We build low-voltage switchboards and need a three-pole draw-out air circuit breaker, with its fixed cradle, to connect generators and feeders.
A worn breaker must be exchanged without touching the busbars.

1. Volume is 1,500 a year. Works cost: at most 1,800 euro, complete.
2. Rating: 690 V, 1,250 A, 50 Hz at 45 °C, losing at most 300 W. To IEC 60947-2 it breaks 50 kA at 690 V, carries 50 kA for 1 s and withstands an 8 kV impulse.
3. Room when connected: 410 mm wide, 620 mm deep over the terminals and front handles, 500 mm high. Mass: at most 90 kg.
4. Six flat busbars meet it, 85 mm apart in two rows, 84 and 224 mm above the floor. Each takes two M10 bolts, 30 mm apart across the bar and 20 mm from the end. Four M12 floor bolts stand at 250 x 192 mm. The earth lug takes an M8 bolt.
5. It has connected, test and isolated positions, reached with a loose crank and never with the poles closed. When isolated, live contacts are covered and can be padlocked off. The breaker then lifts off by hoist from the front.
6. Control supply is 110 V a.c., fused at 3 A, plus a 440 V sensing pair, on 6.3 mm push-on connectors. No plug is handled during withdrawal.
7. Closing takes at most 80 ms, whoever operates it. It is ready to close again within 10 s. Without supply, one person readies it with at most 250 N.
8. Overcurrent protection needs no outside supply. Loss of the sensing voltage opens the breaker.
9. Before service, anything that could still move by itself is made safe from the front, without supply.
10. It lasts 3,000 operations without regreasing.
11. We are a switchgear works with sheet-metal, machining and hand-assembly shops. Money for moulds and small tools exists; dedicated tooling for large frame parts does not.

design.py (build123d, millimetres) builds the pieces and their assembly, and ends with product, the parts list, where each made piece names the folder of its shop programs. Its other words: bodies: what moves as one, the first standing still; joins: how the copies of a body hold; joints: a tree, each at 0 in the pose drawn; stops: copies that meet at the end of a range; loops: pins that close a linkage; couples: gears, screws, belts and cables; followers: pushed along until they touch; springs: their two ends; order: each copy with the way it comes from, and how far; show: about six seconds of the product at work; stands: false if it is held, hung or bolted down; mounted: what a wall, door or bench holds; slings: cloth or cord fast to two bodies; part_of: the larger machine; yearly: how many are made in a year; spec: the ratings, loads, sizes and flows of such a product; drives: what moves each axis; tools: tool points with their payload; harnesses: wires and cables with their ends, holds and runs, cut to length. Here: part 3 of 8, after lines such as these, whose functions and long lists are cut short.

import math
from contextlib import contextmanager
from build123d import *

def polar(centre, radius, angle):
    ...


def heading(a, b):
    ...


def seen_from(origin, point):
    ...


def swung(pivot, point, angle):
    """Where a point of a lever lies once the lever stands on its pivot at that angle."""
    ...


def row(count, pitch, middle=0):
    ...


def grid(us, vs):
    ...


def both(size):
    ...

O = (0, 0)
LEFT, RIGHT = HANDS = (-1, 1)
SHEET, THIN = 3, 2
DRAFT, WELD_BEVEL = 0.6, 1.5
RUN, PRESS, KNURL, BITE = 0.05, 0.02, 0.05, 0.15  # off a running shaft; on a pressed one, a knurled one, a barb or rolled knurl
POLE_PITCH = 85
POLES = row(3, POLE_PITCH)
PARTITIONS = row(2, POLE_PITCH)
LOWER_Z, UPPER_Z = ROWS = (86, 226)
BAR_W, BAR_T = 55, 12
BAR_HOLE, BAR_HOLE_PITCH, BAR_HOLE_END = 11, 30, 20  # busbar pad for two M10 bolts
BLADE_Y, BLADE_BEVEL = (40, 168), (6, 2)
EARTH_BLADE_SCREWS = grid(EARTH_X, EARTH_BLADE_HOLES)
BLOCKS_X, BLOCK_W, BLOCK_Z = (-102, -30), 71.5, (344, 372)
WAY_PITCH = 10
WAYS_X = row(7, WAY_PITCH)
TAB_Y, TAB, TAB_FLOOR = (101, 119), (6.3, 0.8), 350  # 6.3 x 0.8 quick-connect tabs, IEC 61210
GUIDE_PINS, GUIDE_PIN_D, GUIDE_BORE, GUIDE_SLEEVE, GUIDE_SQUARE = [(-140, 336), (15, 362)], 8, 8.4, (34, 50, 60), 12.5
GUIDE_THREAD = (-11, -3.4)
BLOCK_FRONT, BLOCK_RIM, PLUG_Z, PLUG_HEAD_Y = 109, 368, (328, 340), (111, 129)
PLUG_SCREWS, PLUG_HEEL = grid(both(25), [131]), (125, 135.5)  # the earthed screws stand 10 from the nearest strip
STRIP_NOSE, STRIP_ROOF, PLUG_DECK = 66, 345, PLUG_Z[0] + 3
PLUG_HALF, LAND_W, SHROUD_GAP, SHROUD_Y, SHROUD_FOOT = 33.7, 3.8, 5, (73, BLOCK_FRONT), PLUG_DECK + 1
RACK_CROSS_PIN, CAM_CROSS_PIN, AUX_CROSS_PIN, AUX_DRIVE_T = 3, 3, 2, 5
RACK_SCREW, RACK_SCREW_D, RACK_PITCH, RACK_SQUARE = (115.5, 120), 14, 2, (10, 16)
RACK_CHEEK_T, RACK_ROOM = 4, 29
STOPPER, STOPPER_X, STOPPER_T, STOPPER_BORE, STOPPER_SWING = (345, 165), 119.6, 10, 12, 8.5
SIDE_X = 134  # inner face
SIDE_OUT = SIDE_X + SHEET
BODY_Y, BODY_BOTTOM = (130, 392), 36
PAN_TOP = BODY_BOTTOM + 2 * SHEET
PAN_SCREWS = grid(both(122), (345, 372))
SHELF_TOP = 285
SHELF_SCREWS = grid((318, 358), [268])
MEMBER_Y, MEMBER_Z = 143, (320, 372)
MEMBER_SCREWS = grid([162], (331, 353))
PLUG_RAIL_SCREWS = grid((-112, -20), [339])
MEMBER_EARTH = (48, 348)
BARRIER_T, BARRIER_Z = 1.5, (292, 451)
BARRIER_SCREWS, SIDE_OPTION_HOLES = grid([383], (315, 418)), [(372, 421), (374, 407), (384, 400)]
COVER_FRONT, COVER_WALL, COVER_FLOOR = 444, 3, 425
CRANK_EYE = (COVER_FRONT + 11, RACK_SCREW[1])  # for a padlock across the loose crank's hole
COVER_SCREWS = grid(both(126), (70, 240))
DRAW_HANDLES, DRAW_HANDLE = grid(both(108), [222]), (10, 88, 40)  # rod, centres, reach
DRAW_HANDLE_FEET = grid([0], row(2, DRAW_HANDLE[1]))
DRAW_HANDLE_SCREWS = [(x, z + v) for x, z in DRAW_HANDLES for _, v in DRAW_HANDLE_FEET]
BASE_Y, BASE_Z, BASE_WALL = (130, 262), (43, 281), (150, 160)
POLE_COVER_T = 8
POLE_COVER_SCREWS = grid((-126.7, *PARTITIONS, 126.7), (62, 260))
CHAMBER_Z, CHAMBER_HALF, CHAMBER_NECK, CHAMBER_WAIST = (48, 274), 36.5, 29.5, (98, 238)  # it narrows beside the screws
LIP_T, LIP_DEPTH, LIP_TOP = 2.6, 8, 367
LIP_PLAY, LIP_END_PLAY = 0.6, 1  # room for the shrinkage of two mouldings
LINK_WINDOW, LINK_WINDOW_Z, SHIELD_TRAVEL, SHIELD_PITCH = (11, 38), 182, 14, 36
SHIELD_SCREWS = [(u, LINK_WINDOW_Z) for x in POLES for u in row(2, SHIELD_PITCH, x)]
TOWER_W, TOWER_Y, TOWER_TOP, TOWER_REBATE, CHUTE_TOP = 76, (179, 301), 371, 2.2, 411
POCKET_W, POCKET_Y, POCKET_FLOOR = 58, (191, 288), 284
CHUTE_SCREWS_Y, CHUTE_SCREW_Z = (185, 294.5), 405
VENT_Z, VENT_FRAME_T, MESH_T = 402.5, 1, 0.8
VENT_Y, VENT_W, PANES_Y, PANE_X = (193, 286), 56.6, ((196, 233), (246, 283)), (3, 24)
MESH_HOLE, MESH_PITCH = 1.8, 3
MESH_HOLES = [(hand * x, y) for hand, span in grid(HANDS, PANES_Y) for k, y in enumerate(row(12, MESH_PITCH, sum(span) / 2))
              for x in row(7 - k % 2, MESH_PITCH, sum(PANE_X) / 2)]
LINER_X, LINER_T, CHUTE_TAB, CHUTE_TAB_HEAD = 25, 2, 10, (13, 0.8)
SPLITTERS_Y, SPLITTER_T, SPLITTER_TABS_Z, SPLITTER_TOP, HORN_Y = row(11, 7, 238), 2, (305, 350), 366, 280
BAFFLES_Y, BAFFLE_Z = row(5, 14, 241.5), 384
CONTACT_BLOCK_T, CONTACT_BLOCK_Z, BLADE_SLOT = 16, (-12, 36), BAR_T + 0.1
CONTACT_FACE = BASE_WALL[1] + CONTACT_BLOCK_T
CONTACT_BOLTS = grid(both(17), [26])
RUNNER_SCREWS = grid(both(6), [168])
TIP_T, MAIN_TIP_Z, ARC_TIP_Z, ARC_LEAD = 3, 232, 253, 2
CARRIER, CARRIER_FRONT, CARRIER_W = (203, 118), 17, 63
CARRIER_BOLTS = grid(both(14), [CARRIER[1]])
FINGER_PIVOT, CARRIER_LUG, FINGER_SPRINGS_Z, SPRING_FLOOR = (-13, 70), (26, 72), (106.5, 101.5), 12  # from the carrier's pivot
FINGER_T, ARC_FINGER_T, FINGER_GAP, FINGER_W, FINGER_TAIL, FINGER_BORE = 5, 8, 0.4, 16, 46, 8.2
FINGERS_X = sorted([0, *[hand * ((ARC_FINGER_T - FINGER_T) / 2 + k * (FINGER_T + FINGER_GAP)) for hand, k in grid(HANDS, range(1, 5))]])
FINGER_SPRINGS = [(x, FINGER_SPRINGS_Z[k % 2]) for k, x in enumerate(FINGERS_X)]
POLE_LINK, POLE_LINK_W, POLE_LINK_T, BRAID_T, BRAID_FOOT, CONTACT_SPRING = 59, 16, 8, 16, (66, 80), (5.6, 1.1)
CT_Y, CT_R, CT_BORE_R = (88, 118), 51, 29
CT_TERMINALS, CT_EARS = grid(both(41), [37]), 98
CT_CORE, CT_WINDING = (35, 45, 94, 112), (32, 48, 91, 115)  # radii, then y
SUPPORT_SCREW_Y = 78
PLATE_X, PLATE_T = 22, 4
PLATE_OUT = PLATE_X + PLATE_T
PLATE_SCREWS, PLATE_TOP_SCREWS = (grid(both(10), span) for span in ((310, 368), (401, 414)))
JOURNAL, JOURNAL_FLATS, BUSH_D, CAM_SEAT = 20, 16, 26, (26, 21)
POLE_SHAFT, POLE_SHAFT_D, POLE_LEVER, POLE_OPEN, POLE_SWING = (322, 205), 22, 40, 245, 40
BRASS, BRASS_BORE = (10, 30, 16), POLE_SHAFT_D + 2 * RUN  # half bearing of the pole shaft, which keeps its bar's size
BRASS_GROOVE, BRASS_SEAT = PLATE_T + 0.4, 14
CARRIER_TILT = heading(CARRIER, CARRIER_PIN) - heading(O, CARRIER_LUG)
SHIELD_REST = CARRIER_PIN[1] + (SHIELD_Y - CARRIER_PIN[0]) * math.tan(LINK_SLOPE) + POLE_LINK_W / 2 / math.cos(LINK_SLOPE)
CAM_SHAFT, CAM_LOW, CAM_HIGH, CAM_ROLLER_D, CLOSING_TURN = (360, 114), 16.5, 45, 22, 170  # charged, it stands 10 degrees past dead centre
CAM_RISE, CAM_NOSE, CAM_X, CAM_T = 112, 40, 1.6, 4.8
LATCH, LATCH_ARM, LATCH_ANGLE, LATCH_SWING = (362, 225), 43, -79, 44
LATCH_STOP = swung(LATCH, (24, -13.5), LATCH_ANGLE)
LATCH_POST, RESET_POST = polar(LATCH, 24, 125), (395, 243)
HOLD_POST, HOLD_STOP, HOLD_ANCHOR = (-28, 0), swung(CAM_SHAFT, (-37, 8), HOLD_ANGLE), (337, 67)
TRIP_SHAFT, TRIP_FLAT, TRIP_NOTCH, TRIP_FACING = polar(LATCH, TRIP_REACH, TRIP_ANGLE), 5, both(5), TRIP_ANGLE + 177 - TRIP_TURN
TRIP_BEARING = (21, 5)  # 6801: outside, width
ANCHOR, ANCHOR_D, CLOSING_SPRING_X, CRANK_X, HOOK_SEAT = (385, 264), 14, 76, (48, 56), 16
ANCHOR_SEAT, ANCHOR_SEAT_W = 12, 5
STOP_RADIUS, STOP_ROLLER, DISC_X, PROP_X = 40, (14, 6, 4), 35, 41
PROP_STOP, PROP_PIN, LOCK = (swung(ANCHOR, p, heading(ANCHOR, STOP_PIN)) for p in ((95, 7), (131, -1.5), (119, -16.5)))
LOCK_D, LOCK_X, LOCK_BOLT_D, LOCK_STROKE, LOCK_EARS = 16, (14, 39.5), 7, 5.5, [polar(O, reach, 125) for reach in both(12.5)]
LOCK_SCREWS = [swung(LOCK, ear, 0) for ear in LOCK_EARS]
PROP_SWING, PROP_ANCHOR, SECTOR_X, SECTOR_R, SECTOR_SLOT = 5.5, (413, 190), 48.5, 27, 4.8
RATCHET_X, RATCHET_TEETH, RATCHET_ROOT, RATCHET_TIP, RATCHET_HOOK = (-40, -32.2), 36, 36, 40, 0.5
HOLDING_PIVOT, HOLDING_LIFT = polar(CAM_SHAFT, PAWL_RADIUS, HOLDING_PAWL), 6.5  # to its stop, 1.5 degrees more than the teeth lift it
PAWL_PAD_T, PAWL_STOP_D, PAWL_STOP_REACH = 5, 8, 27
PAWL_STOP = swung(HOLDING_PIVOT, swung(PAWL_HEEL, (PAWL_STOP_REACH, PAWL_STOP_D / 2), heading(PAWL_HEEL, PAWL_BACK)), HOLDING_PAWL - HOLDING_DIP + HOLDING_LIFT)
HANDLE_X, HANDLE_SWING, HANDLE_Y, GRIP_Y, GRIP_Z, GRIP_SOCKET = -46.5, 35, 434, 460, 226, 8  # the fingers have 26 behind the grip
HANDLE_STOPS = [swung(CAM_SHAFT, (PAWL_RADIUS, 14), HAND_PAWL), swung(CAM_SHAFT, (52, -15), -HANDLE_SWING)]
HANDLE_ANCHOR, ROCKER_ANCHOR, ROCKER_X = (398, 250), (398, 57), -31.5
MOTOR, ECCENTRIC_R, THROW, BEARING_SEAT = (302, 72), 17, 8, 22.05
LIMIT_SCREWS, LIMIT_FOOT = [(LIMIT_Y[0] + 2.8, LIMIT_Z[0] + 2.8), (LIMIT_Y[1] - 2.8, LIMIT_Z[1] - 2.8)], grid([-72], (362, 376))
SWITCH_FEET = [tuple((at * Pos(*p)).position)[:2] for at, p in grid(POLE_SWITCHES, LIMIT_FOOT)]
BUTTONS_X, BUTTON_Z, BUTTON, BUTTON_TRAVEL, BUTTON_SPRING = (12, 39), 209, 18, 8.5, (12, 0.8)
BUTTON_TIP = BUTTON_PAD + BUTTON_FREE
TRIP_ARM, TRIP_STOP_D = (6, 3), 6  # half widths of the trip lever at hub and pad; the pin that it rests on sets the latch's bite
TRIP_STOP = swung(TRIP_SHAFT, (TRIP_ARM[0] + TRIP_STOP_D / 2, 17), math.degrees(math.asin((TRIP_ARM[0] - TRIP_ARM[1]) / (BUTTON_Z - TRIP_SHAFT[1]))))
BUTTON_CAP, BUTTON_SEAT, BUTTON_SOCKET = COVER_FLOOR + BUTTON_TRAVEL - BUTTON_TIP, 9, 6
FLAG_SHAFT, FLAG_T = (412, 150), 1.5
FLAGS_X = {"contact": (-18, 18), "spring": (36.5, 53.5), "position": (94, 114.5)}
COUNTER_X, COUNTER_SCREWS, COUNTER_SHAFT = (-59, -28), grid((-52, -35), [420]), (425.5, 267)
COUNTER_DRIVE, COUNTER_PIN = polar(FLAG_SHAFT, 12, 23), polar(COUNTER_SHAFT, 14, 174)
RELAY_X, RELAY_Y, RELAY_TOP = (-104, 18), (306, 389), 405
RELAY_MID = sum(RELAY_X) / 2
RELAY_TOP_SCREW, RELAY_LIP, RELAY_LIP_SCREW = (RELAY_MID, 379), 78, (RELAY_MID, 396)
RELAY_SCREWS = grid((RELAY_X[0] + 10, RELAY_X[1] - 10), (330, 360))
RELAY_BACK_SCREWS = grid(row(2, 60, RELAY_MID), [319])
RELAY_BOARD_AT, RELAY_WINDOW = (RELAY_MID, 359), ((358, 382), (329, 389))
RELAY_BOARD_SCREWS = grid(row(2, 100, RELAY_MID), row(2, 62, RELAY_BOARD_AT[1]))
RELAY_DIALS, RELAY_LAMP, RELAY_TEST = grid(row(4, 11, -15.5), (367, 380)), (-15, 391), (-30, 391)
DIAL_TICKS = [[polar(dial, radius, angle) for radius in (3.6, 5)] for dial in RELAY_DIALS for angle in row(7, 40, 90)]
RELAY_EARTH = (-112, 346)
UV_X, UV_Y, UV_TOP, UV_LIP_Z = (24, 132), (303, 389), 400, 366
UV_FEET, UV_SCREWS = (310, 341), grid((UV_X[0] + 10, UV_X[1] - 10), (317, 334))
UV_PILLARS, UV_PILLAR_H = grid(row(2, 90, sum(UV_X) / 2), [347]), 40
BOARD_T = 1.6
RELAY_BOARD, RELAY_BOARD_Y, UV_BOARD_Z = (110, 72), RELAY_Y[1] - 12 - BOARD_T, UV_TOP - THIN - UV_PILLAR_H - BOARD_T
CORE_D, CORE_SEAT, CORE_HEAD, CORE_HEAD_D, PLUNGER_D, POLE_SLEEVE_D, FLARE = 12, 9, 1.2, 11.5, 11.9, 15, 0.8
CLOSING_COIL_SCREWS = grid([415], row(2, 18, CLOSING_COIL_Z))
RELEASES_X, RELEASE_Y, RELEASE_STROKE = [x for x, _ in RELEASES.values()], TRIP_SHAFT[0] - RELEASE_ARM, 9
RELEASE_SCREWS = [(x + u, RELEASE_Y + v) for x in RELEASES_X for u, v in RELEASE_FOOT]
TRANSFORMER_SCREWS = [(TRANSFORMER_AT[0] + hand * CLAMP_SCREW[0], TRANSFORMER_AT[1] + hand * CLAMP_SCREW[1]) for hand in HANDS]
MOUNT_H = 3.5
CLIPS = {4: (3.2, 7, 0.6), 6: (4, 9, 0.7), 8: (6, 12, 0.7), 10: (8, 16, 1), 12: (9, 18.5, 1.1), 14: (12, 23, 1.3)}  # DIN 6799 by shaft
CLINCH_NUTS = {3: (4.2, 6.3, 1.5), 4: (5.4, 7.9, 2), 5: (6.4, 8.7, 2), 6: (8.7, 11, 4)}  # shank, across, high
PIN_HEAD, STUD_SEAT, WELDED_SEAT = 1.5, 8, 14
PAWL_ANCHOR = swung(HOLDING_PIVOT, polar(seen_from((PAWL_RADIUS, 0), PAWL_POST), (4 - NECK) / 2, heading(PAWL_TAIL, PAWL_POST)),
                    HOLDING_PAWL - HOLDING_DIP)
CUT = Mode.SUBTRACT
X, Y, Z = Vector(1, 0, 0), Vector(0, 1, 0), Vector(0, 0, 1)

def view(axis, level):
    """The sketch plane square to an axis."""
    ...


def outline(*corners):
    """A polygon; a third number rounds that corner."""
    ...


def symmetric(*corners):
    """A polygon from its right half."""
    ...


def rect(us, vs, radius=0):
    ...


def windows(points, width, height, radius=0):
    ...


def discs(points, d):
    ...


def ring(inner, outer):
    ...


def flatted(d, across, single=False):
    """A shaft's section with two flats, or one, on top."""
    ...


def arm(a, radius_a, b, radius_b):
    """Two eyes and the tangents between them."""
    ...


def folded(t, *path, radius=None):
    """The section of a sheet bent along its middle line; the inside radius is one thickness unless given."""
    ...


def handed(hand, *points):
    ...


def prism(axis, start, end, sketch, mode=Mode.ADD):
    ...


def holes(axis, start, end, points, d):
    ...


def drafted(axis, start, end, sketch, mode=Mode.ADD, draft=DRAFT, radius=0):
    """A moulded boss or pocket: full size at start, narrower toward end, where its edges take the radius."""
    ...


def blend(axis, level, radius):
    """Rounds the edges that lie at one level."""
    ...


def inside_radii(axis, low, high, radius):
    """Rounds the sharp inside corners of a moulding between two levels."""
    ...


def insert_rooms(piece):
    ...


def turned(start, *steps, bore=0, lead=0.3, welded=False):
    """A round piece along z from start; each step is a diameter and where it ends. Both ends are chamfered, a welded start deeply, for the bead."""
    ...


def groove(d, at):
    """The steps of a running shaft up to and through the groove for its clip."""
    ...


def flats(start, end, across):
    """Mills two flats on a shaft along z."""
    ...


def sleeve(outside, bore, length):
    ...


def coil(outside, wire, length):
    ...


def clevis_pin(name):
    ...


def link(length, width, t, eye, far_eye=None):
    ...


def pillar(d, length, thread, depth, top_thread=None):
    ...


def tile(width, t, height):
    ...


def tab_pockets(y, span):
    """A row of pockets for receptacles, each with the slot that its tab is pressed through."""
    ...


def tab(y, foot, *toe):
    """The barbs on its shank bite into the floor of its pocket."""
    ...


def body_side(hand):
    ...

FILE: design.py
def make_body_side_right():
    return body_side(RIGHT)


def make_floor_pan():
    with BuildPart() as part:
        prism("z", -SHEET, 0, rect(both(SIDE_X - 4), (272, 385), 3))
        holes("z", -SHEET, 0, PAN_SCREWS + EARTH_BLADE_SCREWS, CLINCH_NUTS[5][0])
        holes("z", -SHEET, 0, PLATE_SCREWS, 5.5)
        holes("z", -SHEET, 0, LIMIT_FOOT, 4)
    return part.part


def make_shelf():
    leg, top = SIDE_X - SHEET / 2, -SHEET / 2
    with BuildPart() as part:
        prism("y", 305, 372, folded(SHEET, (-leg, -27), (-leg, top), (leg, top), (leg, -27)))
        prism("z", -SHEET, 0, symmetric((124, 305), (124, 386, 3), (70, 392), (70, 430, 3)))
        holes("x", *both(SIDE_X), [(y, z - SHELF_TOP) for y, z in SHELF_SCREWS], CLINCH_NUTS[5][0])
        holes("z", -SHEET, 0, RELAY_SCREWS + RELAY_BACK_SCREWS + UV_SCREWS + RELEASE_SCREWS + TRANSFORMER_SCREWS, 4.5)
        holes("z", -SHEET, 0, COUNTER_SCREWS, 3.4)
        holes("z", -SHEET, 0, PLATE_TOP_SCREWS, CLINCH_NUTS[5][0])
        holes("z", -SHEET, 0, grid(RELEASES_X, [RELEASE_Y]), POLE_SLEEVE_D + 2.5)
        holes("z", -SHEET, 0, [RELAY_EARTH, *SWITCH_FEET], 4)
    return part.part


def make_cross_member():
    bottom, top = MEMBER_Z
    web, leg = MEMBER_Y + THIN / 2, SIDE_X - THIN / 2
    with BuildPart() as part:
        prism("x", *both(SIDE_X - 0.5), folded(THIN, (web, top - 7), (web, top - THIN / 2), (MEMBER_Y + 13, top - THIN / 2)))
        prism("y", MEMBER_Y, MEMBER_Y + THIN, rect(both(SIDE_X - 5), (bottom, top - 6)))
        prism("z", bottom, top - 10, folded(THIN, (-leg, 171), (-leg, web), (leg, web), (leg, 171)))
        holes("x", *both(SIDE_X), MEMBER_SCREWS, CLINCH_NUTS[5][0])
        holes("y", MEMBER_Y, MEMBER_Y + THIN, [MEMBER_EARTH], CLINCH_NUTS[5][0])
        holes("y", MEMBER_Y, MEMBER_Y + THIN, PLUG_RAIL_SCREWS, 5.5)
        holes("y", MEMBER_Y, MEMBER_Y + THIN, GUIDE_PINS[1:], 6)
    return part.part


def make_tie_mount():
    with BuildPart() as part:
        prism("z", 0, 1, windows([O], 12.5, 12.5, 1))
        prism("z", 1, MOUNT_H, windows([O], 6, 5))
        prism("z", 1, MOUNT_H - 1, windows([O], 3, 5), CUT)
    return part.part


def make_plug_rail():
    web, seat = MEMBER_Y - SHEET / 2, PLUG_Z[0] - SHEET / 2
    with BuildPart() as part:
        prism("x", -148, 5, folded(SHEET, (112, seat), (web, seat), (web, 347)))
        holes("y", MEMBER_Y - SHEET, MEMBER_Y, PLUG_RAIL_SCREWS, CLINCH_NUTS[5][0])
        holes("y", MEMBER_Y - SHEET, MEMBER_Y, GUIDE_PINS[:1], 6)
        holes("z", PLUG_Z[0] - SHEET, PLUG_Z[0], [(x + u, y) for x in BLOCKS_X for u, y in PLUG_SCREWS], 4.5)
    return part.part


def make_control_plug():
    (bottom, top), lane, nose = PLUG_Z, PLUG_Z[1] - 2.4, 50
    with BuildPart() as part:
        drafted("z", bottom, PLUG_DECK, rect(both(PLUG_HALF), (nose, PLUG_HEEL[1])))
        drafted("z", bottom, top, rect(both(PLUG_HALF), PLUG_HEEL))
        for x in WAYS_X:  # each strip lies on a land, whose pointed nose finds its way between the block's ribs
            drafted("z", PLUG_DECK, top, Pos(x, 0) * symmetric((0.8, nose + 0.5), (LAND_W / 2, nose + 6), (LAND_W / 2, PLUG_HEEL[0] + 1)))
        prism("x", *both(35), outline((nose, lane), (STRIP_NOSE - 5.5, lane), (STRIP_NOSE + 0.5, top), (nose, top)), CUT)  # lifts the contacts
        drafted("z", bottom, PLUG_DECK, windows(grid(row(6, WAY_PITCH), [nose]), 2.3, 5, 0.8))  # teeth stand out of the nose as a comb
        for span in ((-31.5, -29), (-21, 21), (29, 31.5)):
            drafted("z", bottom, top - 2.5, rect(span, (PLUG_HEEL[0] + 2.5, PLUG_HEEL[1] - 2.5), 1), CUT, radius=0.6)
        drafted("z", bottom, top, discs(PLUG_SCREWS, 4.6), CUT)
    return part.part


def make_plug_head():
    bottom, (rear, front) = PLUG_Z[1], PLUG_HEAD_Y
    with BuildPart() as part:
        for end in (bottom, BLOCK_RIM):
            drafted("z", STRIP_ROOF, end, rect(both(BLOCK_W / 2), PLUG_HEAD_Y))
        tab_pockets(TAB_Y[1], (rear + 2, front - 2))
        drafted("z", bottom, STRIP_ROOF, windows(grid(WAYS_X, [rear]), 8, 2 * (front - 2 - rear), 1), CUT, radius=0.45)
        for end in (bottom, TAB_FLOOR):
            drafted("z", STRIP_ROOF, end, windows([(x, y + 0.25) for x, y in PLUG_SCREWS], 8, 8, 1.5))
        drafted("z", bottom, bottom + 8, discs(PLUG_SCREWS, 3.1), CUT)
    return part.part


def make_plug_strip():
    return tab(TAB_Y[1], PLUG_Z[1], (STRIP_NOSE, 0), (STRIP_NOSE - 4, -1.6))


def make_guide_pin():
    # A plain spigot centres it in its reamed seat
    r, spigot, (tail, run_out) = GUIDE_PIN_D / 2, (6 - RUN) / 2, GUIDE_THREAD
    with BuildPart() as part:
        revolve(Plane.XZ * outline((0, tail), (2.4, tail), (3, tail + 0.6), (3, run_out), (2.3, run_out), (2.3, -1.8), (spigot, -1.8), (spigot, 0),
                                   (r, 0), (r, 114), (0.8, 122), (0, 122)), Axis.Z)
    return part.part


def make_guide_sleeve():
    shank, nose, end = GUIDE_SLEEVE
    with BuildPart() as part:
        turned(0, (12, shank), (16.5, nose), (12, end), bore=GUIDE_PIN_D + RUN)
        prism("z", shank, nose, discs([O], 18) - windows([O], GUIDE_SQUARE, GUIDE_SQUARE), CUT)
    return part.part


def make_front_barrier():
    bottom, top = BARRIER_Z
    t, web, leg = BARRIER_T, BODY_Y[1] + BARRIER_T / 2, SIDE_OUT + BARRIER_T / 2
    with BuildPart() as part:
        prism("x", *both(SIDE_OUT), folded(t, (web, top - 12), (web, top - t / 2), (web - 10, top - t / 2)))
        prism("y", BODY_Y[1], BODY_Y[1] + t, rect(both(SIDE_X), (bottom, top - 10)))
        prism("z", bottom, top - 15, folded(t, (-leg, 376), (-leg, web), (leg, web), (leg, 376)))
        holes("x", *both(SIDE_OUT + t), BARRIER_SCREWS, 4.5)
        prism("y", BODY_Y[1], BODY_Y[1] + t, rect((-39, 8), (361, 396), 3), CUT)  # before the relay's dials
    return part.part


def make_front_cover():
    rear, front, wall, floor = BODY_Y[1], COVER_FRONT, COVER_WALL, COVER_FLOOR
    handle, buttons = HANDLE_X + 3, grid(BUTTONS_X, [BUTTON_Z])

    def well(grow):
        return Pos(handle, 0) * symmetric((14.5 + grow, 54 - grow, 2), (14.5 + grow, GRIP_Z - 29 - grow, 2), (37 + grow, GRIP_Z - 29 - grow, 2), (37 + grow, GRIP_Z + 31 + grow, 2))

    def niche(x, z, half, reach):
        return Pos(x, z) * outline(*handed(math.copysign(1, x), (reach, -half, 1.3), (reach, half, 1.3), (-half, half, half - 1), (-half, -half, half - 1)))

    with BuildPart() as part:
        drafted("y", rear, front, rect(both(140), (34, 291), 8))
        fillet(part.faces().sort_by(Axis.Y)[-1].edges(), 3)
        drafted("y", rear, front - wall, rect(both(140 - wall), (34 + wall, 291 - wall), 5), CUT, radius=1.5)
        drafted("y", front - wall, floor - wall, well(wall))
        drafted("y", front - wall, floor - wall, windows(buttons, BUTTON + 6, BUTTON + 6, 7))
        for x, z in COVER_SCREWS:
            drafted("y", front - wall, rear, niche(x, z, 7.5, 13))
        inside_radii("y", rear, front - wall, 1.2)
        drafted("y", front, floor, well(0), CUT, radius=0.75)
        prism("y", floor - wall, floor, rect((handle - 13, handle + 13.5), (96, 164), 2), CUT)  # with the handle in it, no finger passes
        prism("y", floor - wall, floor, rect(row(2, 8, handle), (56, GRIP_Z + 8), 2), CUT)
        drafted("y", front, floor, windows(buttons, BUTTON + 1.8, BUTTON + 1.8, 5), CUT, radius=0.7)
        holes("y", floor - wall, floor, buttons, 8.2)
        for x, z in COVER_SCREWS:
            drafted("y", front, rear + wall, niche(x, z, 5, 11), CUT, radius=0.6)
        holes("y", rear, rear + wall, COVER_SCREWS, 4.5)
        for left, right in FLAGS_X.values():
            prism("y", front - wall, front, rect((left + 2, right - 2), row(2, 10, FLAG_SHAFT[1]), 1.5), CUT)
        prism("y", front - wall, front, windows([(handle, 270)], 22, 9, 1.5), CUT)
        holes("y", front - wall, front, [RACK_SCREW], 20)
        prism("y", front - wall, front, windows(grid(row(2, RACK_ROOM + RACK_CHEEK_T, RACK_SCREW[0]), [CRANK_EYE[1]]), RACK_CHEEK_T + 1.6, 17.6, 1), CUT)  # for the cheeks' tongues
        holes("y", front - wall, front, DRAW_HANDLE_SCREWS, 5.5)
        pressed = STOPPER[1] - 5.1 - (front - STOPPER[0]) * math.tan(math.radians(STOPPER_SWING))
        prism("y", front - wall, front, rect((STOPPER_X - 1.5, STOPPER_X + STOPPER_T + 1.5), (pressed, STOPPER[1] + 6.5), 1.2), CUT)
    return part.part


def make_draw_handle():
    d, centres, reach = DRAW_HANDLE
    with BuildPart() as part:
        with BuildLine(Plane.YZ) as bow:
            FilletPolyline((0, -centres / 2), (reach - d / 2, -centres / 2), (reach - d / 2, centres / 2), (0, centres / 2), radius=12)
        sweep(view("y", 0) * discs(DRAW_HANDLE_FEET[:1], d), bow.line)
        holes("y", 0, 12, DRAW_HANDLE_FEET, 5)
    return part.part

def make_button():
    with BuildPart() as part:
        drafted("z", 0, BUTTON_SEAT + 2.5, windows([O], BUTTON, BUTTON, 4))
        drafted("z", 0, BUTTON_SEAT, windows([O], BUTTON - 4, BUTTON - 4, 2), CUT)
        drafted("z", BUTTON_SEAT, BUTTON_SEAT - BUTTON_SOCKET, discs([O], 8))
        blend("z", BUTTON_SEAT, 0.8)
        blend("z", BUTTON_SEAT + 2.5, 1)
        holes("z", 0, BUTTON_SEAT, [O], 5)
        inside_radii("z", BUTTON_SEAT, BUTTON_SEAT, 0.3)
    return part.part


def make_button_stem():
    # From its tip
    end = BUTTON_CAP + BUTTON_SEAT
    with BuildPart() as part:
        turned(0, *groove(8, COVER_FLOOR - COVER_WALL - BUTTON_TIP - CLIPS[8][2]), (8 - RUN, end - BUTTON_SOCKET), (5 + KNURL, end))
    return part.part


def make_button_spring():
    return coil(*BUTTON_SPRING, BUTTON_TRAVEL + BUTTON_SEAT)


def hood(xs, ys, top, feet, hands=HANDS):
    """A box's top and sides in one sheet, with its feet turned in."""
    left, right, roof, foot = xs[0] + THIN / 2, xs[1] - THIN / 2, top - THIN / 2, SHELF_TOP + THIN / 2
    prism("y", ys[0] + 2 * THIN, ys[1], folded(THIN, (left, foot + 3), (left, roof), (right, roof), (right, foot + 3)))
    for hand, side in zip(hands, (left, right)):
        prism("y", *feet, folded(THIN, (side - 15 * hand, foot), (side, foot), (side, foot + 8)))


def make_relay_case():
    roof, lip = RELAY_TOP - THIN / 2, RELAY_Y[0] + 1.5 * THIN
    with BuildPart() as part:
        hood(RELAY_X, RELAY_Y, RELAY_TOP, (322, 368))
        prism("z", RELAY_TOP - THIN, RELAY_TOP, windows([(RELAY_MID, lip)], RELAY_LIP + 2 * THIN, 4 * THIN), CUT)
        prism("x", *row(2, RELAY_LIP, RELAY_MID), folded(THIN, (lip, roof - 13), (lip, roof), (lip + 8, roof)))
        holes("y", *row(2, THIN, lip), [RELAY_LIP_SCREW], 3.4)
        prism("x", RELAY_X[0], RELAY_X[0] + THIN, rect(*RELAY_WINDOW, 3), CUT)
        holes("z", SHELF_TOP, SHELF_TOP + THIN, RELAY_SCREWS, 4)
        holes("z", RELAY_TOP - THIN, RELAY_TOP, [RELAY_TOP_SCREW, (RELAY_MID, 359)], 3.4)
    return part.part


def make_relay_back():
    web, foot = RELAY_Y[0] + THIN / 2, SHELF_TOP + THIN / 2
    with BuildPart() as part:
        prism("x", *row(2, 84, RELAY_MID), folded(THIN, (326, foot), (web, foot), (web, foot + 10)))
        prism("y", web - THIN / 2, web + THIN / 2, rect(RELAY_X, (SHELF_TOP + 5, RELAY_TOP - THIN), 2))
        holes("y", *row(2, THIN, web), [RELAY_LIP_SCREW], 3)
        holes("y", *row(2, THIN, web), [(RELAY_MID, 378)], 8)
        holes("z", SHELF_TOP, SHELF_TOP + THIN, RELAY_BACK_SCREWS, 4)
    return part.part


def make_relay_face():
    front = RELAY_Y[1]
    web, lip = front - THIN / 2, RELAY_TOP - 1.5 * THIN
    with BuildPart() as part:
        prism("x", RELAY_X[0] + 2 * THIN, RELAY_X[1] - 2 * THIN, folded(THIN, (web, SHELF_TOP), (web, lip), (front - 16, lip)))
        holes("z", lip - THIN, lip + THIN, [RELAY_TOP_SCREW], 3)
        holes("y", front - THIN, front, RELAY_BOARD_SCREWS, 4.2)
        holes("y", front - THIN, front, RELAY_DIALS, 6)
        with BuildSketch(view("y", front)):
            for a, b in DIAL_TICKS:
                with Locations(Pos(*a) * Rot(0, 0, heading(a, b))):
                    Rectangle(math.dist(a, b), 0.16, align=(Align.MIN, Align.CENTER))
        extrude(amount=0.3, mode=CUT)
        holes("y", front - THIN, front, [RELAY_LAMP], 3)
        prism("y", front - THIN, front, windows([RELAY_TEST], 10, 5, 1), CUT)
    return part.part


def make_relay_board():
    with BuildPart() as part:
        prism("z", 0, BOARD_T, windows([O], *RELAY_BOARD))
        holes("z", 0, BOARD_T, [seen_from(RELAY_BOARD_AT, p) for p in RELAY_BOARD_SCREWS], 3.2)
    return part.part


def make_undervoltage_case():
    roof, back = UV_TOP - THIN / 2, UV_Y[0] + THIN / 2
    with BuildPart() as part:
        hood(UV_X, UV_Y, UV_TOP, UV_FEET, [LEFT])
        prism("x", UV_X[0] + 2 * THIN, UV_X[1] - 2 * THIN, folded(THIN, (back, UV_LIP_Z), (back, roof), (back + 8, roof)))
        prism("y", *row(2, THIN, back), rect(UV_X, (UV_LIP_Z, roof - 5)))
        holes("z", SHELF_TOP, SHELF_TOP + THIN, UV_SCREWS[:2], 4)
        holes("z", UV_TOP - THIN, UV_TOP, UV_PILLARS, 3.4)
    return part.part


def make_case_foot():
    # The undervoltage case is too narrow to fold with both its feet
    side, foot = UV_X[1] - 1.5 * THIN, SHELF_TOP + THIN / 2
    with BuildPart() as part:
        prism("y", *UV_FEET, folded(THIN, (side - 12, foot), (side, foot), (side, foot + 17)))
        holes("z", SHELF_TOP, SHELF_TOP + THIN, UV_SCREWS[2:], 4)
    return part.part


def make_board_pillar():
    return pillar(8, UV_PILLAR_H, 4, 10, 3)


def make_undervoltage_board():
    with BuildPart() as part:
        prism("z", 0, BOARD_T, windows([O], 102, 72))
        holes("z", 0, BOARD_T, grid(row(2, math.dist(*UV_PILLARS)), [0]), 4.3)
    return part.part


def make_counter():
    with BuildPart() as part:
        prism("z", -21, 0, rect(COUNTER_X, (408, 439), 1.5))
        prism("y", 438, 439, windows([(HANDLE_X + 3, -12)], 20, 7), CUT)
        holes("z", -7, 0, COUNTER_SCREWS, 3)
        holes("x", sum(COUNTER_X) / 2, COUNTER_X[1], [seen_from((0, SHELF_TOP - SHEET), COUNTER_SHAFT)], 4 + RUN)
    return part.part


def make_counter_lever():
    pin, x = seen_from(COUNTER_SHAFT, COUNTER_PIN), FLAGS_X["contact"][0]
    with BuildPart() as part:
        prism("x", sum(COUNTER_X) / 2, x, discs([O], 4))
        prism("x", x, x + FLAG_T, arm(O, 2.5, pin, 2.5))
        prism("x", x, x + FLAG_T, discs([O, pin], 8))
        holes("x", x, x + FLAG_T, [pin], 4)
    return part.part


# ---------------------------------------------------------------- Poles


def towers(end, floor, pocket_end):
    """The three arc chambers from the parting face to one end, with the seats of their caps."""
    parting, half = BASE_Y[1], TOWER_W / 2
    for x in POLES:
        drafted("y", parting, end, rect((x - half - 0.5, x + half + 0.5), (floor, TOWER_TOP + 2)))
        drafted("y", parting, pocket_end, rect((x - POCKET_W / 2, x + POCKET_W / 2), (POCKET_FLOOR - 0.7, TOWER_TOP + 5)), CUT)
    prism("z", TOWER_TOP, TOWER_TOP + 5, rect(both(SIDE_X), TOWER_Y), CUT)
    prism("y", *TOWER_Y, windows([(x + side, TOWER_TOP) for x in POLES for side in both(half)], 6.6, 2 * TOWER_REBATE), CUT)


def chamber(x, bottom, top, grow=0):
    """A pole's chamber at the parting face, or its outline with the sides moved out."""
    neck, half, (low, high), run = CHAMBER_NECK + grow, CHAMBER_HALF + grow, CHAMBER_WAIST, CHAMBER_HALF - CHAMBER_NECK
    low, high = low - 0.4 * grow, high + 0.4 * grow
    return Pos(x, 0) * symmetric((neck, bottom, 3), (neck, low - run, 3), (half, low, 3), (half, high, 3), (neck, high + run, 3), (neck, top, 1.5))


def make_pole_base():
    rear, parting = BASE_Y
    with BuildPart() as part:
        drafted("y", parting, rear, rect(both(SIDE_X - 2), BASE_Z, 4))
        towers(TOWER_Y[0], BASE_Z[1] - 5, POCKET_Y[0])
        drafted("y", rear, CT_Y[1], windows(grid(POLES, ROWS), 66, 24, 3))
        for x in POLES:  # the chambers, and the rebates for the cover's lips
            drafted("y", parting, BASE_WALL[1], chamber(x, *CHAMBER_Z), CUT)
            drafted("y", parting, parting - LIP_DEPTH - LIP_PLAY, chamber(x, CHAMBER_Z[0] - LIP_END_PLAY, LIP_TOP + LIP_END_PLAY, LIP_T + LIP_PLAY), CUT)
        drafted("y", parting, POCKET_Y[0], windows(grid(POLES, [278]), 2 * LINER_X - 2, 24), CUT)
        for low, high in ((50, 70), (102, 162), (168, 210), (242, 274)):
            drafted("y", rear, BASE_WALL[0], windows(grid(POLES, [(low + high) / 2]), 66, high - low, 3), CUT)
        drafted("y", CT_Y[1], BASE_WALL[1], windows(grid(POLES, ROWS), BAR_W + 1.3, BAR_T + 1.3), CUT)
        drafted("y", rear, rear + 50, windows(grid(PARTITIONS, [sum(CHAMBER_WAIST) / 2]), 8, 140, 2), CUT)
        for x, span in grid(PARTITIONS, ((50, CHAMBER_WAIST[0] - 6), (CHAMBER_WAIST[1] + 6, 274))):
            drafted("y", rear, parting - 18, rect(row(2, 13, x), span, 3), CUT)
        drafted("y", *BASE_WALL, discs([(x + u, z + side * v) for x in POLES for z, side in zip(ROWS, HANDS) for u, v in CONTACT_BOLTS], 9), CUT)
        drafted("y", *BASE_WALL, discs([(x + u, z) for x in POLES for u, z in CARRIER_BOLTS], 6.8), CUT)
        insert_rooms("Pole base")
    return part.part


def make_pole_cover():
    parting = BASE_Y[1]
    with BuildPart() as part:
        drafted("y", parting, parting + POLE_COVER_T, rect(both(SIDE_X - 2), BASE_Z, 4))
        towers(TOWER_Y[1], BASE_Z[1] - 6, POCKET_Y[1])
        for x in POLES:  # gas presses each lip into its rebate; it keeps 16 of creepage between a chamber and the nearest screw
            drafted("y", parting, parting - LIP_DEPTH, chamber(x, CHAMBER_Z[0], LIP_TOP, LIP_T) - chamber(x, CHAMBER_Z[0] + LIP_T, CHUTE_TOP))
        drafted("y", parting, parting - 5, discs(SHIELD_SCREWS, 12))
        drafted("y", parting, parting + POLE_COVER_T, windows(grid(POLES, [LINK_WINDOW_Z]), *LINK_WINDOW, 1.2), CUT)
        drafted("y", parting, parting + POLE_COVER_T, discs(POLE_COVER_SCREWS, 5.6), CUT)
        holes("y", parting - 0.5, parting + POLE_COVER_T, SHIELD_SCREWS, 4)
        insert_rooms("Pole cover")
    return part.part


def make_gas_shield():
    # Rides on the pole link and shuts its window, so that the arc's gas leaves by the chute
    half = LINK_WINDOW[1] / 2 + 4
    with BuildPart() as part:
        prism("y", 0, THIN, rect(both(24.5), (LINK_WINDOW_Z - half - SHIELD_TRAVEL, LINK_WINDOW_Z + half), 3))
        prism("y", 0, THIN, rect(both(POLE_LINK_T / 2 + 1.1), (SHIELD_REST - POLE_LINK_W - 1.2, SHIELD_REST), 1.1), CUT)
        for x in row(2, SHIELD_PITCH):
            prism("y", 0, THIN, arm((x, LINK_WINDOW_Z + 0.5), 3.2, (x, LINK_WINDOW_Z - SHIELD_TRAVEL), 3.2), CUT)
    return part.part


def make_blade():
    tip, root = BLADE_Y
    half, (run, drop) = BAR_T / 2, BLADE_BEVEL
    with BuildPart() as part:
        prism("x", *both(BAR_W / 2), outline((tip, drop - half), (tip + run, -half), (root, -half), (root, half), (tip + run, half), (tip, half - drop)))
        holes("z", -half, half, grid(row(2, BAR_HOLE_PITCH), [tip + BAR_HOLE_END]), BAR_HOLE)
        holes("z", -half, half, grid([0], (SUPPORT_SCREW_Y, 115)), 5.5)
    return part.part


def make_contact_block():
    rear, top = BASE_WALL[1], CONTACT_BLOCK_Z[1]
    with BuildPart() as part:
        prism("y", rear, CONTACT_FACE, rect(both(BAR_W / 2), CONTACT_BLOCK_Z))
        prism("y", rear, BLADE_Y[1], windows([O], BAR_W, BLADE_SLOT), CUT)
        holes("y", rear, CONTACT_FACE, CONTACT_BOLTS, 8)
        holes("z", top - 10, top, RUNNER_SCREWS, 4)
    return part.part


def make_fixed_main_tip():
    return tile(51, TIP_T, 12)


def make_fixed_arcing_tip():
    return tile(12, TIP_T, 14)


def make_moving_main_tip():
    return tile(FINGER_T, TIP_T, 8)


def make_moving_arcing_tip():
    return tile(ARC_FINGER_T, TIP_T + ARC_LEAD, 12)  # it stands above its finger and keeps the arc's root off the copper


def make_arc_runner():
    seat = UPPER_Z + CONTACT_BLOCK_Z[1]
    with BuildPart() as part:
        prism("x", *both(14), folded(THIN, (162, seat + 1), (188, seat + 1), (195, seat + 9), (195, 345)))
        holes("z", seat, seat + THIN, RUNNER_SCREWS, 4.5)
    return part.part


def contact_finger(t, top_z):
    """About its pivot. The tail carries the braid and stops on the carrier; it is longer than a main tip's arm, so that a fault current's loop presses the tip home."""
    top, half = top_z - CARRIER[1] - FINGER_PIVOT[1], FINGER_W / 2
    with BuildPart() as part:
        prism("x", *both(t / 2), outline((-half, -FINGER_TAIL), (half, -FINGER_TAIL), (half, top - 7, 5), (1, top, 3), (-half, top)))
        holes("x", *both(t / 2), [O], FINGER_BORE)
    return part.part


def make_main_finger():
    return contact_finger(FINGER_T, MAIN_TIP_Z + 5)


def make_arcing_finger():
    return contact_finger(ARC_FINGER_T, ARC_TIP_Z + 3)


def braid(x, width):
    """From a finger's tail down to the lower contact block."""
    middle = CONTACT_FACE + BRAID_T / 2
    tail, below = (swung(CARRIER, (FINGER_PIVOT[0], FINGER_PIVOT[1] - FINGER_TAIL - drop), CARRIER_TILT) for drop in (0, 8))
    prism("x", *row(2, width, x), folded(BRAID_T, tail, below, (middle, 119), (middle, BRAID_FOOT[1]), radius=10))


def make_main_braid():
    # Eight braids pressed into one foot
    with BuildPart() as part:
        for x in filter(None, FINGERS_X):
            braid(x, FINGER_T)
        prism("y", CONTACT_FACE, CONTACT_FACE + BRAID_T, rect(both(FINGERS_X[-1] + FINGER_T / 2), BRAID_FOOT))
    return part.part


def make_arcing_braid():
    with BuildPart() as part:
        braid(0, ARC_FINGER_T)
    return part.part


def make_contact_carrier():
    front, (rear, finger) = CARRIER_FRONT, row(2, FINGER_W, FINGER_PIVOT[0])
    inside = FINGERS_X[-1] + FINGER_T / 2 + 0.7
    with BuildPart() as part:
        drafted("y", front, rear, rect(both(CARRIER_W / 2), (-12, 113), 2))
        drafted("y", rear, finger, rect(both(inside), (-20, 120)), CUT)
        for depth, span in ((front, (-20, 26)), (SPRING_FLOOR - 1, (34, 95)), (3, (94, 120))):
            drafted("y", rear, depth, rect(both(inside), span), CUT)
        drafted("y", 3, SPRING_FLOOR, discs(FINGER_SPRINGS, CONTACT_SPRING[0] + 0.4), CUT)
        drafted("y", front, CARRIER_LUG[0] + 9, windows(grid(both(7.7), [CARRIER_LUG[1]]), 7, 20, 1))
        holes("x", *both(CARRIER_W), [O, CARRIER_LUG, FINGER_PIVOT], 8)
    return part.part


def make_carrier_bracket():
    # Non-magnetic
    web, leg = BASE_WALL[1] - CARRIER[0], (CARRIER_W + SHEET) / 2 + 0.2
    with BuildPart() as part:
        prism("z", *both(12), folded(SHEET, (-leg, 12), (-leg, web + SHEET / 2), (leg, web + SHEET / 2), (leg, 12)))
        holes("x", *both(CARRIER_W), [O], 8)
        holes("y", web, web + SHEET, [(x, 0) for x, _ in CARRIER_BOLTS], CLINCH_NUTS[6][0])
    return part.part


def make_carrier_pivot():
    return sleeve(8 - RUN, 0, 70)  # shut in by the chamber's walls


def make_finger_pin():
    return clevis_pin("Finger pin")


def make_carrier_link_pin():
    return clevis_pin("Carrier link pin")


def make_contact_spring():
    return coil(*CONTACT_SPRING, SPRING_FLOOR - FINGER_PIVOT[0] - FINGER_W / 2)


def make_pole_link():
    return link(POLE_LINK, POLE_LINK_W, POLE_LINK_T, 8)


def make_chute_cap():
    rear, front = TOWER_Y
    half, seat, top = TOWER_W / 2, TOWER_TOP, CHUTE_TOP
    with BuildPart() as part:
        prism("y", rear - 1, front + 1, symmetric((half, seat), (half - 0.1, seat + 5), (33, seat + 10, 3), (32.3, top)))
        prism("x", *both(half + 1), outline((rear, seat), (front, seat), (front - 0.5, top), (rear + 1.2, top), (rear + 0.3, 391)), Mode.INTERSECT)
        for hand in HANDS:
            drafted("z", top, seat + 5, outline(*handed(hand, (13, front + 1), (20, 293.5), (45, 293.5), (45, front + 1))), CUT)
        fillet(part.faces().sort_by(Axis.Z)[-1].edges(), 1)
        prism("z", seat - 2, seat, windows(grid(both(half - 1.5), [(rear + front) / 2]), 3, front - rear))
        drafted("z", seat, VENT_Z, rect(both(POCKET_W / 2), (VENT_Y[0] - 0.6, VENT_Y[1] + 0.6)), CUT)
        drafted("z", seat, top - 6, windows(grid(both(19), CHUTE_SCREWS_Y[:1]), 18, 5, 2), CUT)
        for span in ((VENT_Y[0], 236), (243, VENT_Y[1])):
            drafted("z", top, VENT_Z, rect(both(26), span, 1.5), CUT)
        for y, out in zip(CHUTE_SCREWS_Y, both(10)):
            drafted("z", top, CHUTE_SCREW_Z, windows([(0, y + out / 2)], 13, 22, 5), CUT)
        drafted("z", seat, CHUTE_SCREW_Z, discs(grid([0], CHUTE_SCREWS_Y), 6.2), CUT)
    return part.part


def make_vent_frame():
    with BuildPart() as part:
        prism("z", 0, VENT_FRAME_T, rect(both(VENT_W / 2), VENT_Y, 1))
        for hand, span in grid(HANDS, PANES_Y):
            prism("z", 0, VENT_FRAME_T, rect([hand * x for x in PANE_X], span, 2), CUT)
    return part.part


def make_vent_mesh():
    with BuildPart() as part:
        sheet = Face(rect(both(VENT_W / 2), VENT_Y, 1).wire(), [Wire.make_rect(MESH_HOLE, MESH_HOLE, Plane(origin=(*p, 0))) for p in MESH_HOLES])
        extrude(sheet, MESH_T, dir=Z)
    return part.part


def make_chute_liner():
    with BuildPart() as part:
        prism("x", *both(LINER_T / 2), rect((VENT_Y[0] + 0.5, VENT_Y[1]), (POCKET_FLOOR, VENT_Z - VENT_FRAME_T - MESH_T)))
        with BuildSketch(Plane.YZ):
            with Locations(*grid([*SPLITTERS_Y, HORN_Y], SPLITTER_TABS_Z), *grid(BAFFLES_Y, [BAFFLE_Z])):
                SlotOverall(CHUTE_TAB + 1.6, SPLITTER_T + 0.1, rotation=90)  # a tab's corners stand in the round ends
        extrude(amount=LINER_T, both=True, mode=CUT)
    return part.part


def chute_tabs(y, levels):
    prism("y", *row(2, SPLITTER_T, y), windows(grid(both(LINER_X), levels), 2 * LINER_T, CHUTE_TAB))


def staked_tabs(y, staked):
    """Their ends are spread over the liners, which ties the stack into one."""
    width, high = CHUTE_TAB_HEAD if staked else (CHUTE_TAB, math.prod(CHUTE_TAB_HEAD) / CHUTE_TAB)
    chute_tabs(y, SPLITTER_TABS_Z)
    prism("y", *row(2, SPLITTER_T, y), windows(grid(both(LINER_X + LINER_T + high / 2), SPLITTER_TABS_Z), high, width))


def make_splitter_plate(staked=True):
    with BuildPart() as part:
        prism("y", *both(SPLITTER_T / 2), symmetric((2, 332, 1.5), (4, 315), (17, 288, 1), (LINER_X, 288, 1), (LINER_X, SPLITTER_TOP, 1)))
        staked_tabs(0, staked)
    return part.part


def make_arc_horn(staked=True):
    # A floating horn: it splits the arc above the open arcing tip and leads the longer part up past the last splitter
    foot = POCKET_FLOOR + SPLITTER_T / 2
    with BuildPart() as part:
        prism("x", *both(20), folded(SPLITTER_T, (HORN_Y, 300), (HORN_Y, foot), (254, foot), (234, 269)))
        prism("y", *row(2, SPLITTER_T, HORN_Y), rect(both(LINER_X), (294, SPLITTER_TOP), 1))
        staked_tabs(HORN_Y, staked)
    return part.part


def make_chute_baffle():
    # Keeps the arc from striking again above the splitters
    with BuildPart() as part:
        prism("y", *both(SPLITTER_T / 2), windows([(0, BAFFLE_Z)], 2 * LINER_X, 30))
        chute_tabs(0, [BAFFLE_Z])
        holes("y", *both(SPLITTER_T / 2), grid(both(LINER_X), row(2, CHUTE_TAB + 2.5, BAFFLE_Z)), 2.5)  # room for the cutter
    return part.part


def ct_room(mode):
    """The potting's room in the transformer's case."""
    floor, rim = CT_WINDING[2], CT_Y[1]
    lean = (rim - floor) * math.tan(math.radians(DRAFT))
    revolve(outline((CT_BORE_R + 2, rim), (CT_R - 2.2, rim), (CT_R - 2.2 - lean, floor, 0.5), (CT_BORE_R + 2 + lean, floor, 0.5)), Axis.Y, mode=mode)


def make_ct_case():
    rear, front = CT_Y
    with BuildPart() as part:
        for end in CT_Y:
            drafted("y", CT_EARS, end, discs([O], 2 * CT_R))
        for hand, (x, z) in zip(HANDS, CT_TERMINALS):  # each ear runs into the rim by a web
            drafted("y", CT_EARS, rear, arm((hand * 24, z + 3), 4, (x, z), 5.5))
            drafted("y", rear, rear + 6, discs([(x - hand * 7, z + 3)], 2), CUT)
        ct_room(CUT)
        drafted("y", rear, CT_WINDING[3], discs([O], 2 * CT_BORE_R), CUT, radius=1)
        prism("y", rear, front, windows([O], BAR_W + 0.6, BAR_T + 0.6), CUT)  # CT window on the 55 x 12 blade
        insert_rooms("CT case")
    return part.part


def make_ct_core():
    with BuildPart() as part:
        prism("y", *CT_CORE[2:], ring(*CT_CORE[:2]))
    return part.part


def make_ct_winding():
    # 250 turns, for 1250/5 A
    with BuildPart() as part:
        prism("y", *CT_WINDING[2:], ring(*CT_WINDING[:2]))
        prism("y", *CT_CORE[2:], ring(*CT_CORE[:2]), CUT)
        prism("y", CT_WINDING[2], CT_CORE[2], arm(polar(O, 38, 60), 1, polar(O, 43, 60), 1.5), CUT)  # between the first turn and the last
    return part.part


def make_ct_potting():
    with BuildPart() as part:
        ct_room(Mode.ADD)
        prism("y", *CT_WINDING[2:], ring(*CT_WINDING[:2]), CUT)
    return part.part


def make_blade_support():
    # Props the blades apart against fault forces and holds the transformers on them
    front, bottom, top = CT_Y[0], LOWER_Z + BAR_T / 2, UPPER_Z - BAR_T / 2
    with BuildPart() as part:
        for x in POLES:
            drafted("y", front, front - 6, rect(row(2, 38, x), (bottom + 1, top - 1)))
            drafted("y", front, front - 17, rect(row(2, 42, x), (bottom, bottom + 5)))
            drafted("y", front, front - 17, rect(row(2, 42, x), (top - 13.5, top)))
        for depth, z in ((6, 102), (13, 206)):
            drafted("y", front, front - depth, windows(grid(PARTITIONS, [z]), POLE_PITCH - 36, 6))
        holes("z", bottom, bottom + 5, grid(POLES, [SUPPORT_SCREW_Y]), 7)
        insert_rooms("Blade support")
    return part.part


# ---------------------------------------------------------------- Mechanism


def centre_plate(hand):
    """Its jaws hold the pole shaft against the toggle's lift; its two flanges lead the toggle's thrust into floor pan and shelf."""
    inner, outer, middle, foot, under = hand * PLATE_X, hand * PLATE_OUT, PLATE_X + PLATE_T / 2, PAN_TOP + PLATE_T / 2, SHELF_TOP - SHEET
    chin = [(306, 157, 6), (321, 143, 6)] if hand == RIGHT else [(306, 181, 3), (319, 178, 6)]
    with BuildPart() as part:
        prism("x", inner, outer, outline((282, 50), (421, 50, 3), (421, under - 8), (389, under - 8, 1.5), (389, 278, 1.5), (350, 278, 4), (335, 246, 10), (306, 234, 4),
                                         *chin, (322, 110, 6), (282, 92, 4)))
        prism("x", inner, outer, rect((290, POLE_SHAFT[0] + BRASS[1] / 2 + 3), row(2, 2 * (BRASS_SEAT + RUN), POLE_SHAFT[1]), 2), CUT)
        prism("y", 394, 421, folded(PLATE_T, *handed(hand, (2, under - PLATE_T / 2), (middle, under - PLATE_T / 2), (middle, under - 12))))
        holes("z", under - PLATE_T, under, PLATE_TOP_SCREWS, 5.5)
        prism("y", 296, 382, folded(PLATE_T, *handed(hand, (2, foot), (middle, foot), (middle, 54))))
        holes("z", PAN_TOP, PAN_TOP + PLATE_T, PLATE_SCREWS, 5)
        for point, d in ((CAM_SHAFT, BUSH_D), (ANCHOR, ANCHOR_D), (TRIP_SHAFT, TRIP_BEARING[0] + RUN), (LATCH, 10), (FLAG_SHAFT, 6), (LATCH_STOP, 5.5)):
            holes("x", inner, outer, [point], d)
        if hand == RIGHT:
            holes("x", inner, outer, [PROP_STOP], 6)
            holes("x", inner, outer, [TRIP_STOP], TRIP_STOP_D)
            holes("x", inner, outer, [RESET_POST, PROP_ANCHOR], 4)
            holes("x", inner, outer, CLOSING_COIL_SCREWS, 4.5)
            holes("x", inner, outer, [LOCK], LOCK_D + 0.2)
            holes("x", inner, outer, LOCK_SCREWS, 3)
        else:
            holes("x", inner, outer, [MOTOR], BEARING_SEAT)
            holes("x", inner, outer, [HOLDING_PIVOT], WELDED_SEAT)
            holes("x", inner, outer, [PAWL_STOP], PAWL_STOP_D)
            holes("x", inner, outer, HANDLE_STOPS, 10)
            holes("x", inner, outer, [HOLD_STOP], 6)
            holes("x", inner, outer, [PAWL_ANCHOR, HANDLE_ANCHOR, ROCKER_ANCHOR, HOLD_ANCHOR], 4)
    return part.part


def make_centre_plate_left():
    return centre_plate(LEFT)


def make_centre_plate_right():
    return centre_plate(RIGHT)


def make_pawl_pad():
    # Doubles the left centre plate under the holding pawl, which catches the cam shaft as it swings back from a trip-free closing
    faces = (-PLATE_OUT - PAWL_PAD_T, -PLATE_OUT)
    with BuildPart() as part:
        prism("x", *faces, outline((325, 138, 8), (371, 138, 8), (371, 186, 8), (343, 186, 8), (325, 174, 8)))
        for point, d in ((HOLDING_PIVOT, WELDED_SEAT), (PAWL_STOP, PAWL_STOP_D), (PAWL_ANCHOR, 4)):
            holes("x", *faces, [point], d)
    return part.part


def make_half_bearing():
    # A pair closes round the welded pole shaft, and a centre plate's jaws slide into their grooves
    width, length, height = BRASS
    with BuildPart() as part:
        prism("x", *both(width / 2), rect(both(length / 2), (0, height)))
        holes("x", *both(width / 2), [O], BRASS_BORE)
        prism("z", BRASS_SEAT, height, windows([O], BRASS_GROOVE, length), CUT)
    return part.part


def make_handle_stop():
    with BuildPart() as part:
        turned(-PLATE_T, (10, 0), (12, -HANDLE_X - PLATE_OUT - 0.5), welded=True)
    return part.part


def make_latch_stop():
    return pillar(10, 2 * PLATE_X, 5, 10)


def make_spring_anchor():
    # A groove seats each closing spring's hook, and keeps its coils off the release and the opening spring beside it
    clip = CLIPS[ANCHOR_D][2]
    left, right = (zip((ANCHOR_D - RUN, ANCHOR_SEAT), row(2, ANCHOR_SEAT_W, x)) for x in both(CLOSING_SPRING_X))
    with BuildPart() as part:
        turned(-SIDE_X, *left, *groove(ANCHOR_D, PROP_X - 0.15 - clip), *groove(ANCHOR_D, PROP_X + PLATE_T + 0.1), *right, (ANCHOR_D - RUN, SIDE_X))
        for hand in HANDS:
            holes("z", hand * SIDE_X, hand * (SIDE_X - 14), [O], 6)
    return part.part

def make_cam_shaft():
    collar, end = PLATE_X - 2.2, CRANK_X[1]
    with BuildPart() as part:
        turned(-end, (JOURNAL - RUN, -collar), (CAM_SEAT[0], collar), (JOURNAL - RUN, end), lead=0.5)
        flats(CAM_X - CAM_T / 2, collar, CAM_SEAT[1])
        flats(-end, RATCHET_X[1], JOURNAL_FLATS)
        flats(DISC_X, end, JOURNAL_FLATS)
        holes("x", *both(JOURNAL), grid([0], both(sum(CRANK_X) / 2)), CAM_CROSS_PIN)
    return part.part


def make_closing_cam():
    # Rises over half a turn, dwells while the holding prop swings under the roller, and falls away as the springs are charged
    start, nose = CAM_RISE, CAM_NOSE
    with BuildPart() as part:
        with BuildSketch(view("x", -CAM_T / 2)) as profile:
            with BuildLine():
                rise = CenterArc(polar(O, (CAM_LOW - CAM_HIGH) / 2, start), (CAM_LOW + CAM_HIGH) / 2, start, 180)
                dwell = RadiusArc(rise @ 1, polar(O, CAM_HIGH, nose), -CAM_HIGH)
                fall = Line(dwell @ 1, polar(O, CAM_LOW, nose + math.degrees(math.acos(CAM_LOW / CAM_HIGH))))
                RadiusArc(fall @ 1, rise @ 0, -CAM_LOW)
            make_face()
            fillet(profile.vertices().sort_by_distance(dwell @ 1)[0], 4)
        extrude(amount=CAM_T, dir=X)
        prism("x", *both(CAM_T / 2), flatted(*[size + RUN for size in CAM_SEAT]), CUT)
    return part.part
